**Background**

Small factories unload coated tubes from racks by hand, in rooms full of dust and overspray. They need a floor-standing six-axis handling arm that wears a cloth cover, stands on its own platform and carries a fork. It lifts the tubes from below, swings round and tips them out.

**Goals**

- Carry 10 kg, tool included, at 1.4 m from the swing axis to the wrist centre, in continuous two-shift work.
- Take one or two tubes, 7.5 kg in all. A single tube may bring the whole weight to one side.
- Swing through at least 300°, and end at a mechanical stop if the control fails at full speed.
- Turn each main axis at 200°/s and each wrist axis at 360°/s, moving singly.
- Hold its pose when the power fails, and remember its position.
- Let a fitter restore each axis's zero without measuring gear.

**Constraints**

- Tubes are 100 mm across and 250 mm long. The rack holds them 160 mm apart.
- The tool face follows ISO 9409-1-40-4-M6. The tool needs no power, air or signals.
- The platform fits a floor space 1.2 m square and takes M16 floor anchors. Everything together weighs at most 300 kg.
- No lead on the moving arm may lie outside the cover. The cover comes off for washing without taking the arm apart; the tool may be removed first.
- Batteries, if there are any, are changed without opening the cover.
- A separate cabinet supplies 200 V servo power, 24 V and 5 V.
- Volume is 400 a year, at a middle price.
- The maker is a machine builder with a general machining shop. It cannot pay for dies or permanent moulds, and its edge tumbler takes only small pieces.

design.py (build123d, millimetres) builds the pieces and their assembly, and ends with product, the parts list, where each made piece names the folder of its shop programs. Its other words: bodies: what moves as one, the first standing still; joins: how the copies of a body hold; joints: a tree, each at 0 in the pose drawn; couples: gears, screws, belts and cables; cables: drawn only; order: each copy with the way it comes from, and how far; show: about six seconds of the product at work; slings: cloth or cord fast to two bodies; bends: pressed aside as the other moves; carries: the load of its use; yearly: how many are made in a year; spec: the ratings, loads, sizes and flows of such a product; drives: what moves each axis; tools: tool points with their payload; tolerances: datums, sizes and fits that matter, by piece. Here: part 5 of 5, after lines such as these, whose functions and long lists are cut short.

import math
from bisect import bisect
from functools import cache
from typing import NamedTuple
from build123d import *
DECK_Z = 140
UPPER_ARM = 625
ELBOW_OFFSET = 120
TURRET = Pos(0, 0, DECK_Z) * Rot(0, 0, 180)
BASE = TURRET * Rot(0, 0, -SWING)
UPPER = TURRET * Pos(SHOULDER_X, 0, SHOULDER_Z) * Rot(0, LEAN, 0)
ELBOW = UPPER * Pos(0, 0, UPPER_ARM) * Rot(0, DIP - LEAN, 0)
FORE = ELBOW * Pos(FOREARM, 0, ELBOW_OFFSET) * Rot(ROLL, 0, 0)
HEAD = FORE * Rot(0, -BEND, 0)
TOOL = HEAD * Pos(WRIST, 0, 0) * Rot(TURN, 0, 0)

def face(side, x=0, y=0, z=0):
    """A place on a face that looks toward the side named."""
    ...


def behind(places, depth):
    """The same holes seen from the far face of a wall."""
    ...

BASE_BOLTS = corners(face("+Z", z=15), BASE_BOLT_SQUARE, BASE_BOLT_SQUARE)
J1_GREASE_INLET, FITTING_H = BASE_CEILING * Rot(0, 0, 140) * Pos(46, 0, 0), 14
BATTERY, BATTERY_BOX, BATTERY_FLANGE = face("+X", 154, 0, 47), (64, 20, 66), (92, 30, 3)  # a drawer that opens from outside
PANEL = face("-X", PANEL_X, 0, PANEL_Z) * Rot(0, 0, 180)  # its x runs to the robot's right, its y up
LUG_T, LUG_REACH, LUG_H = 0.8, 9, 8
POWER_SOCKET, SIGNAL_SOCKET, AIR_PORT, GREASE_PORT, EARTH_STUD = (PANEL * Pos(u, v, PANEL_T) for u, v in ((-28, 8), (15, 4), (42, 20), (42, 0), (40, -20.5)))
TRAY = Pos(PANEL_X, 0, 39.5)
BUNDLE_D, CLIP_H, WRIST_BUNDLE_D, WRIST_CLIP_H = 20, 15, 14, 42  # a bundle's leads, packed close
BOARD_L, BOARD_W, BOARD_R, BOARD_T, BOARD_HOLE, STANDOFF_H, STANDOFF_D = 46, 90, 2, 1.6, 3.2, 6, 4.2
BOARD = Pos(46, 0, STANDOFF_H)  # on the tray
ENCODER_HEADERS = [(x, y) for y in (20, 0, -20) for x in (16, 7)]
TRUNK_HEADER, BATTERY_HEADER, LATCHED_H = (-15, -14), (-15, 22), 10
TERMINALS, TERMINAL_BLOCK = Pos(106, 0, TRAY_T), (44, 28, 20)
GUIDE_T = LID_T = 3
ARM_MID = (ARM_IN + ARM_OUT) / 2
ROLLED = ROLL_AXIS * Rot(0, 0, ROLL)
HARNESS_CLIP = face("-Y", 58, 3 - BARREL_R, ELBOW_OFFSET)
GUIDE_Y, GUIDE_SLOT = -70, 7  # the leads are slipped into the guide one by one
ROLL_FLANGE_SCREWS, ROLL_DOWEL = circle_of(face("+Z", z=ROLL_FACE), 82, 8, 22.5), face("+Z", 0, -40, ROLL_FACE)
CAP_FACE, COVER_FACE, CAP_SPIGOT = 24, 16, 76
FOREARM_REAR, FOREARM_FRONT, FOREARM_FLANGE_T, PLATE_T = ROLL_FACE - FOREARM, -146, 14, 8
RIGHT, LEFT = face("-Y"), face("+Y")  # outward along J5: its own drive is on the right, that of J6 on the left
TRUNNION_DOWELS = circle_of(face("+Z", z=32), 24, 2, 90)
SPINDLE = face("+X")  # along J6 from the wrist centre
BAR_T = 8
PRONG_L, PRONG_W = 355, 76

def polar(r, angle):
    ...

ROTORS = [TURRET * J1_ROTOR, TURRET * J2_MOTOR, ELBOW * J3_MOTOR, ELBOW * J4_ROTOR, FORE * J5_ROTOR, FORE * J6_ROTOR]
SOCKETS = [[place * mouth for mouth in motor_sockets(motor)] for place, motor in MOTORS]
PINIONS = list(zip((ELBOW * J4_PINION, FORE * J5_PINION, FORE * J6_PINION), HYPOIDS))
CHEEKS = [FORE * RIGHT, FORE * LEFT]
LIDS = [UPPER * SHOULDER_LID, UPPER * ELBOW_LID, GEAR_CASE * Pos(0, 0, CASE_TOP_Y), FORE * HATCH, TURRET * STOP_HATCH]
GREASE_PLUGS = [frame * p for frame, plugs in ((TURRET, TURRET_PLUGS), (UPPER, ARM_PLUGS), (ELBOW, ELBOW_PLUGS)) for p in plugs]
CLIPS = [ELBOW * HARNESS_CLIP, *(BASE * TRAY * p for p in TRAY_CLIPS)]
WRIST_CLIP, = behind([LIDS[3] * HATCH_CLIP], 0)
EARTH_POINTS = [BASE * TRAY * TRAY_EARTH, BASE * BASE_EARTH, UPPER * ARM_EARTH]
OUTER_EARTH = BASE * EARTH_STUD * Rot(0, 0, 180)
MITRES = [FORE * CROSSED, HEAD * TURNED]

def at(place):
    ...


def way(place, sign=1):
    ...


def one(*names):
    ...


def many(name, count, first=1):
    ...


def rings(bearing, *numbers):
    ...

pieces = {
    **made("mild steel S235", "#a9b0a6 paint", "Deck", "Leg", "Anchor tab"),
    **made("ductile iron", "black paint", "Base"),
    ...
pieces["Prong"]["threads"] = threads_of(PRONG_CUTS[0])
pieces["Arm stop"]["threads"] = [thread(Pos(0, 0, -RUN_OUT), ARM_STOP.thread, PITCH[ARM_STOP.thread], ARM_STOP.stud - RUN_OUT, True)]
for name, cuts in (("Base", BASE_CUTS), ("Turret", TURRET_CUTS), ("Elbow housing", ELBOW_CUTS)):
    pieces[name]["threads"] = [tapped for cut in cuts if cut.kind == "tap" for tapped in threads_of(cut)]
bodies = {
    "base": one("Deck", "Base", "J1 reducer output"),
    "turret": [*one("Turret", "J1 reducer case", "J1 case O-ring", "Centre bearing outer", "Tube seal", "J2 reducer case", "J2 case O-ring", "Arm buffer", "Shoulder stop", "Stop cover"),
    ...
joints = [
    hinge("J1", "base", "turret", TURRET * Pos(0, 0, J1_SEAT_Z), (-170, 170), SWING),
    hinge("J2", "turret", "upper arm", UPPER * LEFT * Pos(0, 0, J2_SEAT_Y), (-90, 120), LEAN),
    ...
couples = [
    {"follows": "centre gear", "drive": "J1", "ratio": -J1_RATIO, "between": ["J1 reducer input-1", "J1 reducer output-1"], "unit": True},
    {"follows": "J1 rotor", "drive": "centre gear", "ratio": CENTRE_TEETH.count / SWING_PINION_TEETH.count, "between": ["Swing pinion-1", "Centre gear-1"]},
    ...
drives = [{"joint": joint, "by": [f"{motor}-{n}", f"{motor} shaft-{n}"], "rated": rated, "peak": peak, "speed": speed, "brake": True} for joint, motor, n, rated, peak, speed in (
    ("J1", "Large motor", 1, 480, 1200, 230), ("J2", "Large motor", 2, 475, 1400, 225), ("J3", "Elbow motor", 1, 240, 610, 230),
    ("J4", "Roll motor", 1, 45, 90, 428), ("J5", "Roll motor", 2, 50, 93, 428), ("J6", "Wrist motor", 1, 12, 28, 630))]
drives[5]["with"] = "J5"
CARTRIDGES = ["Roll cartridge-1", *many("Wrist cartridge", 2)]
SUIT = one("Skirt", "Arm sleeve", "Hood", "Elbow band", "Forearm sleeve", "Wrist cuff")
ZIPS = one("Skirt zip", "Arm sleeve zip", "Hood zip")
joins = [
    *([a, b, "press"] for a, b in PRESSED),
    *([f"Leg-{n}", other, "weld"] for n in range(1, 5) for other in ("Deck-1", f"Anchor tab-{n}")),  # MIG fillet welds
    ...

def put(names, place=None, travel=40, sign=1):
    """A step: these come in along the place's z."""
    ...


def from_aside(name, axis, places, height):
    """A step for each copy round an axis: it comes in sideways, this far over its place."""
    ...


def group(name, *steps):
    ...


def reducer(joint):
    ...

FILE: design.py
def motor_group(k, motor, n, key, pinion=None, set_screw=None):
    steps = [put([f"{motor}-{n}", f"{motor} shaft-{n}"]), put(key, ROTORS[k] * face("+X"), 10)]
    if pinion:
        steps += [put(pinion, ROTORS[k], 60), put(set_screw, ROTORS[k] * face("+Y"), 12)]
    return group(f"J{k + 1} motor", *steps)


def pinion_steps(k, spacer_copy, wheel):
    axis, n = PINIONS[k][0], k + 1
    return [group(f"J{k + 4} pinion set", put(CARTRIDGES[k]), put(rings("Pinion bearing", 2 * n - 1), axis, sign=-1), put(f"J{k + 4} hypoid pinion-1", axis, 90, -1), put(spacer_copy, axis, 90),
                  put(f"Pinion shim-{n}", axis), put(rings("Pinion bearing", 2 * n), axis), put(f"Wheel key-{n}", axis * face("+X"), 10)),
            put(f"Cartridge shim-{n}", axis), put(f"@J{k + 4} pinion set", axis, 120), put(many("Cartridge screw", 2, 2 * n - 1), axis, 50),
            put(wheel, axis), put(f"Wheel washer-{n}", axis), put(f"Wheel nut-{n}", axis)]


ABOVE, BELOW, TO_RIGHT, TO_LEFT = TURRET, TURRET * face("-Z"), TURRET * RIGHT, TURRET * LEFT
AHEAD, ASTERN, OUTWARD, TOOLWARD = ELBOW * face("+X"), ELBOW * face("-X"), BASE * PANEL, HEAD * SPINDLE
# Every screw, nut and stud but the plugs and earth points goes in with medium threadlocker, which also seals the through holes.
# The reducers' outputs, the gear case's foot and lid and both faces of the motor plate close metal to metal on flange sealant.
order = [
    group("platform", put("Deck-1"), put(many("Leg", 4), BELOW), put(many("Anchor tab", 4), BELOW)),
    put("@platform"), put(many("Base dowel", 2), ABOVE),
    group("swing",
          # The reducer's input gear comes loose. The centre gear is screwed to it, and lies on the press's anvil while its bearing goes on.
          group("centre gear", put("Centre gear-1"), put("J1 reducer input-1", BELOW), put(many("Centre gear screw", 6), ABOVE), put(rings("Centre bearing"), ABOVE)),
          put(reducer("J1")[:2]), put("@centre gear", ABOVE), put("J1 case O-ring-1", ABOVE, 80),
          group("turret", put("Turret-1"), put("Tube seal-1", BELOW, 140), put("Link dowel-2", BELOW, 80)), put("@turret", ABOVE, 130), put(many("J1 case screw", 8), BELOW, 60),
          group("foot", put("Base-1"), put("J1 output O-ring-1", ABOVE), put("Swing stop-1", ABOVE, 70), put("Link dowel-1", ABOVE), put("Grease fitting-1", BELOW, 130)),
          put("@foot", BELOW, 70), put(many("J1 output screw", 9), BELOW, 160), put("Tube O-ring-1", BELOW, 130), put("Cable tube-1", BELOW, 270), put(many("Tube screw", 4), BELOW, 130),
          put("Tube bush-1", BELOW, 130), put("Tube bush-2", ABOVE), put("Earth lug-2", BELOW, 130), put("Toothed washer-2", BELOW, 130), put("Earth lug screw-1", BELOW, 130)),
    put("@swing", ABOVE), *from_aside("Base washer", BASE, BASE_BOLTS, 45), *from_aside("Base bolt", BASE, BASE_BOLTS, 45),
    put("Stop cover-1", ABOVE), put(many("Lid screw", 2, 23), ABOVE),
    put("Large motor O-ring-1", ABOVE), motor_group(0, "Large motor", 1, "Large motor key-1", "Swing pinion-1", "Swing pinion set screw-1"),
    put("@J1 motor", ABOVE, 80), put(many("Large motor screw", 4), ABOVE, 220), put(many("Grease plug", 2), ABOVE),
    put(["J2 case O-ring-1", "Link dowel-3"], TO_RIGHT), put(reducer("J2"), TO_RIGHT, 90), put(many("J2 case screw", 12), TO_RIGHT, 60),
    put("Large motor O-ring-2", TO_LEFT), motor_group(1, "Large motor", 2, "Large motor key-2"), put("@J2 motor", TO_LEFT, 80), put(many("Large motor screw", 4, 5), TO_LEFT, 220),
    *(step for n, side in ((1, TO_RIGHT), (2, TO_LEFT)) for step in (
        group(f"guide {n}", put(f"Shoulder guide-{n}"), put(f"Grommet-{n + 2}", side)), put(f"@guide {n}", side), put(many("Guide screw", 2, 2 * n - 1), side))),
    put("Shoulder stop-1", TO_RIGHT, 60), put("Arm buffer-1", TO_RIGHT),
    group("upper arm", put("Upper arm-1"), put(many("Link dowel", 2, 4), TO_LEFT)),
    put("@upper arm", TO_RIGHT, 60), put(many("J2 output washer", 9), TO_RIGHT, 100), put(many("J2 output screw", 9), TO_RIGHT, 100),
    put("Earth lug-3", TO_RIGHT, 100), put("Toothed washer-3", TO_RIGHT, 100), put("Earth lug screw-2", TO_RIGHT, 100),
    group("roll drive", put("Gear case-1"), *pinion_steps(0, "Roll spacer-1", "Roll wheel-1")[:4], put("Small motor O-ring-1", TO_RIGHT),
          motor_group(3, "Roll motor", 1, "Small motor key-1", "Roll pinion-1", "Pinion set screw-1"), put("@J4 motor", TO_RIGHT, 80), put(many("Roll motor screw", 4), TO_RIGHT, 130),
          put("Cheek plug-5", ASTERN)),
    group("elbow", put("Elbow housing-1"), put(["J3 case O-ring-1", "Link dowel-6"], TO_RIGHT), put(reducer("J3"), TO_RIGHT, 70), put(many("J3 case screw", 12), TO_RIGHT, 60),
          put("Arm stop-1", TO_RIGHT), put("Arm buffer-2", TO_RIGHT), *(put(f"Grease plug-{n}", GREASE_PLUGS[n - 1]) for n in (5, 6, 7)), put("Harness clip-1", TO_RIGHT),
          put(rings("Roll front bearing"), AHEAD), put("Roll front seal-1", AHEAD),
          group("roll shaft", put("Roll shaft-1"), put("Roll key-1", ELBOW * ROLLED * face("+X")), put(["Cable liner-1", "Link dowel-7"], AHEAD, 160)), put("@roll shaft", AHEAD, 160),
          put("Ring shim-1", ASTERN, 110), put("Ring spacer-1", ASTERN, 110),
          put("Gear case O-ring-1", TO_LEFT), put("@roll drive", TO_LEFT, 130), put(many("Gear case screw", 4), TO_LEFT, 70), *pinion_steps(0, "Roll spacer-1", "Roll wheel-1")[4:],
          put("J4 ring gear-1", ASTERN, 90), put("Roll shim-1", ASTERN, 50), put("Bearing cap O-ring-1", ASTERN),
          put("Bearing cap-1", ASTERN, 50), put(rings("Roll rear bearing"), ASTERN, 50), put("Roll nut-1", ASTERN), put("Seal cover O-ring-1", ASTERN), put("Seal cover-1", ASTERN), put("Roll rear seal-1", ASTERN),
          put("Elbow guide-1", ASTERN), put(many("Bearing cap screw", 6), ASTERN, 50), put("Gear case lid-1", TO_LEFT, 60), put(many("Lid screw", 6, 13), TO_LEFT)),
    put("@elbow", TO_LEFT, 70), put(many("J3 output washer", 8), TO_RIGHT, 100), put(many("J3 output screw", 8), TO_RIGHT, 100), put(many("Grease plug", 2, 3), TO_RIGHT, 100),
    put("Elbow motor O-ring-1", TO_LEFT, 110), motor_group(2, "Elbow motor", 1, "Elbow motor key-1"), put("@J3 motor", TO_LEFT, 140), put(many("Elbow motor screw", 4), TO_LEFT, 160),
    put("Forearm-1", AHEAD), *from_aside("Forearm washer", ELBOW * ROLLED, ROLL_FLANGE_SCREWS, 27), *from_aside("Forearm screw", ELBOW * ROLLED, ROLL_FLANGE_SCREWS, 27),
    group("wrist motors", put("Motor plate-1"), put(many("Wrist dowel", 2), AHEAD), put(many("Small motor O-ring", 2, 2), ASTERN),
          motor_group(4, "Roll motor", 2, "Small motor key-2", "Wrist pinion-1", "Pinion set screw-2"), put("@J5 motor", ASTERN),
          motor_group(5, "Wrist motor", 1, "Small motor key-3", "Wrist pinion-2", "Pinion set screw-3"), put("@J6 motor", ASTERN, 150), put(many("Wrist motor screw", 8), ASTERN, 130),
          put(many("Small plug", 2, 2) + many("Small encoder plug", 2, 2), ASTERN)),
    put("@wrist motors", AHEAD, 140),
    group("wrist", put("Wrist fork-1"), put("Trunnion seal-1", CHEEKS[0], 60), put(rings("Trunnion bearing"), CHEEKS[0], 60),
          group("head", put("Wrist head-1"), put(rings("Head bearing"), CHEEKS[1])),
          group("trunnion", put("Trunnion-1"), put(many("Trunnion dowel", 2), CHEEKS[1]), put(many("Ring gear dowel", 2), CHEEKS[0])),
          put("@head", AHEAD, 120), put("Trunnion shim-1", CHEEKS[0], 70), put("@trunnion", CHEEKS[0], 80), put(many("Trunnion screw", 4), CHEEKS[0], 70),
          group("cross drive", put("Bearing sleeve-1"), put(rings("Cross bearing", 3), CHEEKS[1]), put("Cross shim-3", CHEEKS[1]),
                group("cross shaft", put("Cross shaft-1"), put(many("Ring gear dowel", 2, 3), CHEEKS[1])), put("@cross shaft", CHEEKS[1], 50), put("Mitre shim-1", CHEEKS[0]),
                {"put": ["Mitre key-1"], "path": [way(MITRES[0] * face("+X"), 3.1), way(CHEEKS[0], 30)]}, put("Mitre gear-1", CHEEKS[0])),
          put("Sleeve O-ring-1", CHEEKS[1], 60), put("@cross drive", CHEEKS[1], 90), put(many("Sleeve screw", 4), CHEEKS[1], 60),
          *pinion_steps(1, "Wrist spacer-1", "Wrist wheel-1"), *pinion_steps(2, "Wrist spacer-2", "Wrist wheel-2"),
          *(step for k, cheek in enumerate(CHEEKS) for step in (
              put(f"J{k + 5} ring gear-1", cheek), put(many("Ring gear screw", 6, 6 * k + 1), cheek), put(f"Cheek O-ring-{k + 1}", cheek),
              group(f"cover {k + 1}", put(f"Cheek cover-{k + 1}"), put(f"Cross shim-{k + 1}", cheek, sign=-1), put(rings("Cross bearing", k + 1), cheek, sign=-1)),
              put(f"@cover {k + 1}", cheek), put(many("Cover screw", 6, 6 * k + 1), cheek), put(many("Cheek plug", 2, 2 * k + 1), cheek)))),
    put("@wrist", AHEAD), *({"put": many("Wrist screw", 6)[k::2], "path": [way(AHEAD, 55), way(FORE, up)]} for k, up in enumerate((-40, 40))),
    group("spindle", put("Tool flange-1"), put("Tool dowel-1", TOOLWARD), group("cap", put("Flange cap-1"), put("Flange seal-1", TOOLWARD)), put("@cap", TOOLWARD, 80, -1), put(rings("Flange bearing"), TOOLWARD, 70, -1),
          put("Flange nut-1", TOOLWARD, 60, -1), put("Mitre key-2", MITRES[1] * face("+X"), 10), put("Mitre gear-2", TOOLWARD, 30, -1)),
    put("Spindle shim-1", TOOLWARD), put("Flange cap O-ring-1", TOOLWARD), put("@spindle", TOOLWARD, 80), put(many("Flange cap screw", 8), TOOLWARD),
    *(put([plug, f"Encoder plug-{k + 1}"], SOCKETS[k][0], 12) for k, plug in enumerate(many("Motor plug", 2) + one("Elbow plug"))), put(one("Small plug", "Small encoder plug"), TO_RIGHT, 12),
    group("shoulder lid", put("Shoulder lid-1"), put("Grommet-1", TO_RIGHT)), put("@shoulder lid", TO_RIGHT),
    group("elbow lid", put("Elbow lid-1"), put("Grommet-2", TO_RIGHT)), put("@elbow lid", TO_RIGHT), put(many("Lid screw", 12), TO_RIGHT),
    put(many("Cable tie", 2), TO_RIGHT), put("Cable tie-3", TO_LEFT), put("Hatch gasket-1", LIDS[3]),
    group("hatch", put("Hatch lid-1"), put("Wrist clip-1", WRIST_CLIP), put("Clip nut-3", LIDS[3])), put("@hatch", LIDS[3], 60), put(many("Lid screw", 4, 19), LIDS[3]),
    group("panel", put("Connector panel-1"), put("Earth lug-4", OUTWARD), put(one("Power socket", "Signal socket", "Air port", "Grease port", "Earth screw"), OUTWARD),
          put(one("Power socket nut", "Signal socket nut") + many("Air port nut", 2), OUTWARD, 30, -1),
          group("tray", put("Board tray-1"), put(many("Standoff", 4) + many("Clinch nut", 2), BELOW)), put("@tray", OUTWARD, 30, -1), put(many("Tray screw", 2), OUTWARD, 15, -1),
          put("Earth lug-1", OUTWARD, 12, -1), put("Toothed washer-1", OUTWARD, 12, -1), put("Earth nut-1", OUTWARD, 12, -1),
          put("Encoder board-1", ABOVE, 70), put(many("Board screw", 4), ABOVE, 70), put("Terminal block-1", ABOVE), put(many("Terminal screw", 2), ABOVE),
          put(many("Harness clip", 2, 2), ABOVE), put(many("Clip nut", 2), BELOW)),
    put("Panel gasket-1", OUTWARD), {"put": ["@panel"], "path": [way(OUTWARD, 40), way(ABOVE, 8), way(OUTWARD, 130)]},  # the tray's nuts are lifted over the sill
    put(many("Panel screw", 4), OUTWARD), put(one("Power cable plug", "Signal cable plug") + many("Air port cap", 2), OUTWARD),
    put("Battery box-1", BASE * BATTERY, 90), put(many("Battery screw", 2), BASE * BATTERY),
    # Skirt, arm sleeve and hood are laid round the arm unzipped. Only the elbow band and the forearm's tube are drawn over the wrist, and the cuff over the bare flange.
    *({"put": [cloth], "in_place": "opened"} for cloth in SUIT[:3]), {"put": ZIPS, "in_place": "opened"},
    put("Elastic strip-1", TO_LEFT, 10), put("Elastic strip-2", TO_RIGHT, 10), put("Sleeve flap-1", TO_LEFT, 10),
    *({"put": [cloth], "in_place": "threaded"} for cloth in SUIT[3:]),
    group("fork", put("Back plate-1"), put("Tool spigot-1", TOOLWARD), put(many("Prong", 2), TOOLWARD), put(many("Gusset", 2), TOOL, 120), put(many("Fork screw", 10), TOOLWARD, 30, -1), put(many("Gusset screw", 4), TOOL, 30, -1),
          put(many("Trough nut", 12), TOOL), put(many("Trough", 2), TOOL, 180), put(many("Trough screw", 6), TOOL),
          put(many("Tube stop", 2), TOOLWARD), put(many("Fork screw", 2, 11), TOOLWARD, 30, -1)),
    put("@fork", TOOLWARD), put(many("Tool screw", 4), TOOLWARD),
]


def stop(body, frame, point, heading):
    """A place on a cable's way."""
    return body, (frame * Pos(point)).position, Plane(frame * Plane((0, 0, 0), z_dir=heading).location).z_dir


def lead(d, finish, stops):
    return {"d": d, "finish": finish, "through": [[body, [round(v, 2) for v in point], [round(v, 4) for v in heading]] for body, point, heading in stops]}


def in_bundle(route, across, u, v):
    """One lead's way through a bundle that doesn't twist; across is the bundle's u at its first stop."""
    stops, before = [], route[0][2]
    for body, point, heading in route:
        across = across - (before + heading) * (across.dot(heading) / (1 + before.dot(heading)))
        stops, before = stops + [(body, point + across * u + heading.cross(across) * v, heading)], heading
    return stops


GUIDE_WINDOW = stop("elbow", ELBOW, (COVER_FACE - GUIDE_T / 2, GUIDE_Y, ELBOW_OFFSET), (-1, 0, 0))


def through_j1(side):
    """A bundle from its clip on the tray, round a loop that lets the panel be drawn out, and up the cable tube to its guide on the turret."""
    return [stop("base", CLIPS[1 + (side > 0)], (0, 0, CLIP_H), (1, 0, 0)), stop("base", BASE, (32, side * 90, 58), (1, 0, 0)),
            stop("base", BASE, (74, side * 51, 58), (0, -side, 0)), stop("base", BASE, (40, side * 13, 60), (-6, -side, 1)),
            stop("base", TURRET, (0, side * 9.4, 102), (0, 0, 1)), stop("turret", TURRET, (0, side * 9.4, 282), (0, 0, 1)),
            stop("turret", TURRET, (14, side * 46, 322), (0, side, 0))]


TURRET_HARNESS = through_j1(1)
HARNESS = [  # round the shoulder, through the upper arm, and round the elbow
    *through_j1(-1), stop("turret", TURRET, (14, -158, 322), (0, -1, 0)), stop("turret", TURRET, (46, -205, 357), (11, 0, 12)),
    stop("upper arm", UPPER, (0, -165, 0), (0, 1, 0)), stop("upper arm", UPPER, (0, -127, 38), (0, 0, 1)), stop("upper arm", UPPER, (26, ARM_MID, 230), (1, 0, 8)),
    stop("upper arm", UPPER, (32, ARM_MID, 460), (-1, 0, 12)), stop("upper arm", UPPER, (0, -127, UPPER_ARM - 38), (0, 0, 1)), stop("upper arm", UPPER, (0, -165, UPPER_ARM), (0, -1, 0)),
    stop("elbow", ELBOW, (78, -203, 93), (5, 0, 6)), stop("elbow", ELBOW, (103, -163, 123), (0, 1, 0)), stop("elbow", ELBOW, (120, -103, 123), (0, 1, 0)),
    stop("elbow", ELBOW * HARNESS_CLIP, (0, 0, CLIP_H), (-1, 0, 0)), GUIDE_WINDOW]
WRIST_HARNESS = [stop("elbow", ELBOW, (-32, -35, ELBOW_OFFSET), (0, 1, 0)), stop("elbow", ELBOW, (-2, 0, ELBOW_OFFSET), (1, 0, 0)),
                 stop("forearm", FORE, (FOREARM_REAR + 10, 0, 0), (1, 0, 0)), stop("forearm", WRIST_CLIP, (0, 0, WRIST_CLIP_H), (1, 0, 0))]
# Where each motor's power and encoder leads lie in their bundle.
TURRET_BUNDLE, WRIST_BUNDLE = ([((v * power, 0), (0, v * encoder)) for v in (-1, 1)] for power, encoder in ((5, 5.6), (3, 4.5)))
ARM_BUNDLE = [(polar(6.9, math.radians(a)), polar(7.45, math.radians(a + 45))) for a in (90, 180, 270, 0)]


def motor_lead(k, encoder):
    up, socket = Plane(ELBOW).z_dir, SOCKETS[k][encoder]
    body = ("turret", "elbow", "forearm")[k // 2]
    if encoder:
        x, y = ENCODER_HEADERS[k]
        stops = [stop("base", BASE * TRAY * BOARD, (x, y, BOARD_T + LATCHED_H), (0, 0, 1)), stop("base", BASE * TRAY * BOARD, (x + 20, y + (4 if k < 2 else -8), 38 - x / 2), (3, 1 if k < 2 else -1, 0))]
    else:
        stops = [stop("base", BASE * POWER_SOCKET, (*polar(13, math.radians(150 + 60 * k)), -12), (0, 0, -1))]
        stops += [stop("base", BASE, (-106, -6, 56 + 5 * k), (5, -5, -1))] * (k > 1)
    if k < 2:
        stops += in_bundle(TURRET_HARNESS[::-1], Plane(TURRET).x_dir, *TURRET_BUNDLE[k][encoder])[::-1]
    else:
        stops += in_bundle(HARNESS[::-1], up, *ARM_BUNDLE[k - 2][encoder])[::-1]
    if k == 0:
        stops.append(stop(body, TURRET, (-38, 96 + 10 * encoder, 312), (-1, 0, 0)))
    if k == 1:
        stops.append(stop(body, TURRET, (38 + 12 * encoder, 88, 395), (1, 0, 3)))
    if k == 2:
        stops.append(stop(body, ELBOW, (-70 - 8 * encoder, -8, 62 + 16 * encoder), (-1, 7, -7)))
    if k == 3:
        x, _, z = (ELBOW.inverse() * socket).position
        stops += [stop(body, ELBOW, point, heading) for point, heading in (((-22, -70 - 7 * encoder, 92), (0, 0, -1)), ((4, -70 - 7 * encoder, 68), (1, 0, 0)), ((x - 18, -78, z), (1, 0, 0)))]
    if k > 3:
        stops += in_bundle(WRIST_HARNESS, up, *WRIST_BUNDLE[k - 4][encoder])
    end = stop(body, socket, (0, 0, 34 if k < 3 else 14), (0, 0, -1))
    return lead(5 if encoder else 10 if k < 2 else 6, "green rubber" if encoder else "orange rubber", [*stops, end])


def terminal(x, y, heading=1):
    return stop("base", BASE * TRAY * TERMINALS, (x, y, TERMINAL_BLOCK[2]), (0, 0, heading))


def earth_lead(*stops, to):
    body, point = ("base", "base", "upper arm")[to], EARTH_POINTS[to]
    return lead(4, "#9ac020 rubber", [terminal((-10, 16, -18)[to], -9), *stops, stop(body, point, (LUG_REACH, 0, LUG_H), (0, 0, -1))])


# The controller, with the main fuses, the six servo amplifiers, the contactors and the stop button that opens them, stands in a cabinet of its own.
# Rails, all from the cabinet: 3 x 200 V from each amplifier through the power socket (J1, J2 11 A, 33 A peak, on 2.5 mm2; J3 4.4 A, 13 A peak,
# J4 and J5 2.8 A, 8.5 A peak, J6 1.6 A, 5 A peak, on 0.75 mm2); 24 V 4 A from the brake relay; 5 V 2 A through the signal socket.
# The power socket's seven 40 A pins take the phases of J1 and J2 and the earth, its fourteen 16 A pins the other twelve phases and the brake pair.
# The terminal block shares out earth and brake pair: three cores to each motor's lead, and an earth wire each to panel, base and upper arm.
# A second earth lead runs from the cabinet to the panel's earth screw.
# Each encoder has a lead to its own latched header on the encoder board, which passes its data pair on to the signal socket, and feeds it 5 V through a fuse
# and its backup from the cells through another; while the cells are changed, a diode holds the backup up from the 5 V.
# A motor's thermal protector is wired to its encoder, inside the case, and trips the amplifier over the data pair.
# The leads are robot cable for 360 degrees of twist a metre each way, and are clamped on both sides of each axis that they cross.
cables = [
    *(motor_lead(k, encoder) for k in range(6) for encoder in (0, 1)),
    earth_lead(stop("base", BASE, (-100, -34, 84), (-1, 0, 0)), to=0),
    earth_lead(stop("base", BASE, (-40, -45, 82), (0, -1, 0)), stop("base", BASE, (-65, -85, 82), (-1, 0, 0)), stop("base", BASE, (-80, -45, 82), (0, 1, 0)), to=1),
    earth_lead(stop("base", BASE, (-92, -16, 80), (-2, -1, 0)), stop("base", BASE, (-92, -44, 68), (2, -1, -1)), *in_bundle(HARNESS, Plane(ELBOW).z_dir, 0, 0)[:10], to=2),
    lead(8, "black rubber", [stop("base", BASE * POWER_SOCKET, (0, 0, -12), (0, 0, -1)), stop("base", BASE, (-92, 10, 92), (1, 0, 0)), terminal(0, 4, -1)]),  # earth and brake cores
    lead(6, "white plastic", [stop("base", BASE * GREASE_PORT, (0, 0, -12), (0, 0, -1)), stop("base", BASE, (-100, -58, 80), (1, 0, 0)), stop("base", BASE, (-52, -39, 73), (5, 3, 0)),
                              stop("base", BASE * J1_GREASE_INLET, (0, 0, FITTING_H), (0, 0, -1))]),  # J1's grease line
    lead(6, "grey rubber", [stop("base", BASE * SIGNAL_SOCKET, (0, 2, -12), (0, 0, -1)), stop("base", BASE * TRAY * BOARD, (*TRUNK_HEADER, BOARD_T + 6), (0, 0, -1))]),
    lead(3, "red rubber", [stop("base", BASE * BATTERY, (0, -4, -BATTERY_BOX[2]), (0, 0, -1)), stop("base", BASE, (-40, 80, 36), (-1, 0, 0)), stop("base", BASE, (-112, 48, 74), (-1, -1, 0)),
                           stop("base", BASE * TRAY * BOARD, (*BATTERY_HEADER, BOARD_T + LATCHED_H), (0, 0, -1))]),
    *(lead(d, finish, [stop("base", socket, (0, 0, mouth), (0, 0, 1)), stop("base", BASE, (-455, y, d / 2 + 4), (-9, 1, -1)),
                       stop("base", BASE, (-590, y + 14, -55), (-9, 1, -8)), stop("base", BASE, (-750, y + 30, d / 2 - DECK_Z), (-9, 1, 0))])
      for d, finish, socket, mouth, y in ((20, "#303438 rubber", BASE * POWER_SOCKET, 36, 44), (14, "grey rubber", BASE * SIGNAL_SOCKET, 32, 20),
                                          (6, "#303438 rubber", OUTER_EARTH * Pos(LUG_REACH, 0), LUG_H, 6))),
]

# Both trunnion dowels carry J5's torque, so both are round. In each piece their holes are reamed in one set-up, and held to this position.
TRUNNION_DOWEL_ZONE = 0.02
tolerances = {name: {"features": [{"at": at(hole * Pos(0, 0, -6)), "size": "H7", "position": TRUNNION_DOWEL_ZONE} for hole in holes]}
              for name, holes in (("Trunnion", behind(TRUNNION_DOWELS, 0)), ("Wrist head", [RIGHT * p for p in TRUNNION_DOWELS]))}

ARM_GRAMS, PLATFORM_GRAMS, TOOL_AND_SUIT_GRAMS = 130000, 126000, 4000  # the last two are estimates
product = {
    "name": "Six-axis handling arm with cloth suit and fork",
    "yearly": 400,
    # It stands by itself; to run at speed, its four tabs are anchored to the floor.
    "pieces": pieces, "bodies": bodies, "joins": joins, "joints": joints, "couples": couples, "drives": drives, "order": order,
    "cables": cables, "tolerances": tolerances,
    "slings": [["Skirt-1", "turret", "upper arm"], ["Skirt zip-1", "turret", "upper arm"], ["Hood-1", "upper arm", "elbow"], ["Hood zip-1", "upper arm", "elbow"],
               ["Forearm sleeve-1", "elbow", "head"]],
    # Loose cloth folds away from what moves against it
    "bends": [["Elbow band-1", "Upper arm-1"], ["Elbow band-1", "Arm sleeve zip-1"], ["Wrist cuff-1", "Wrist fork-1"], ["Forearm sleeve-1", "Upper arm-1"]],
    "tools": [{"on": "Tool flange-1", "at": at(TOOL * Pos(BAR_T + PRONG_L / 2, 0, -70)), "payload_kg": 7.5}],
    "carries": [{"on": many("Trough", 2), "newtons": 75}],
    "spec": {"grams": ARM_GRAMS + PLATFORM_GRAMS + TOOL_AND_SUIT_GRAMS},
    "show": [
        {"move": {"J2": 18, "J3": -22, "J5": 4}, "seconds": 1.0},
        {"move": {"J2": 4, "J3": -18, "J5": 14}, "seconds": 0.9},
        {"move": {"J1": -175, "J2": 14, "J3": -12, "J5": -2}, "seconds": 1.6},
        {"move": {"J4": 25, "J5": 14, "J6": 50}, "seconds": 0.9},
        {"move": {"J1": 0, "J2": 0, "J3": 0, "J4": 0, "J5": 0, "J6": 0}, "seconds": 1.8}],
}
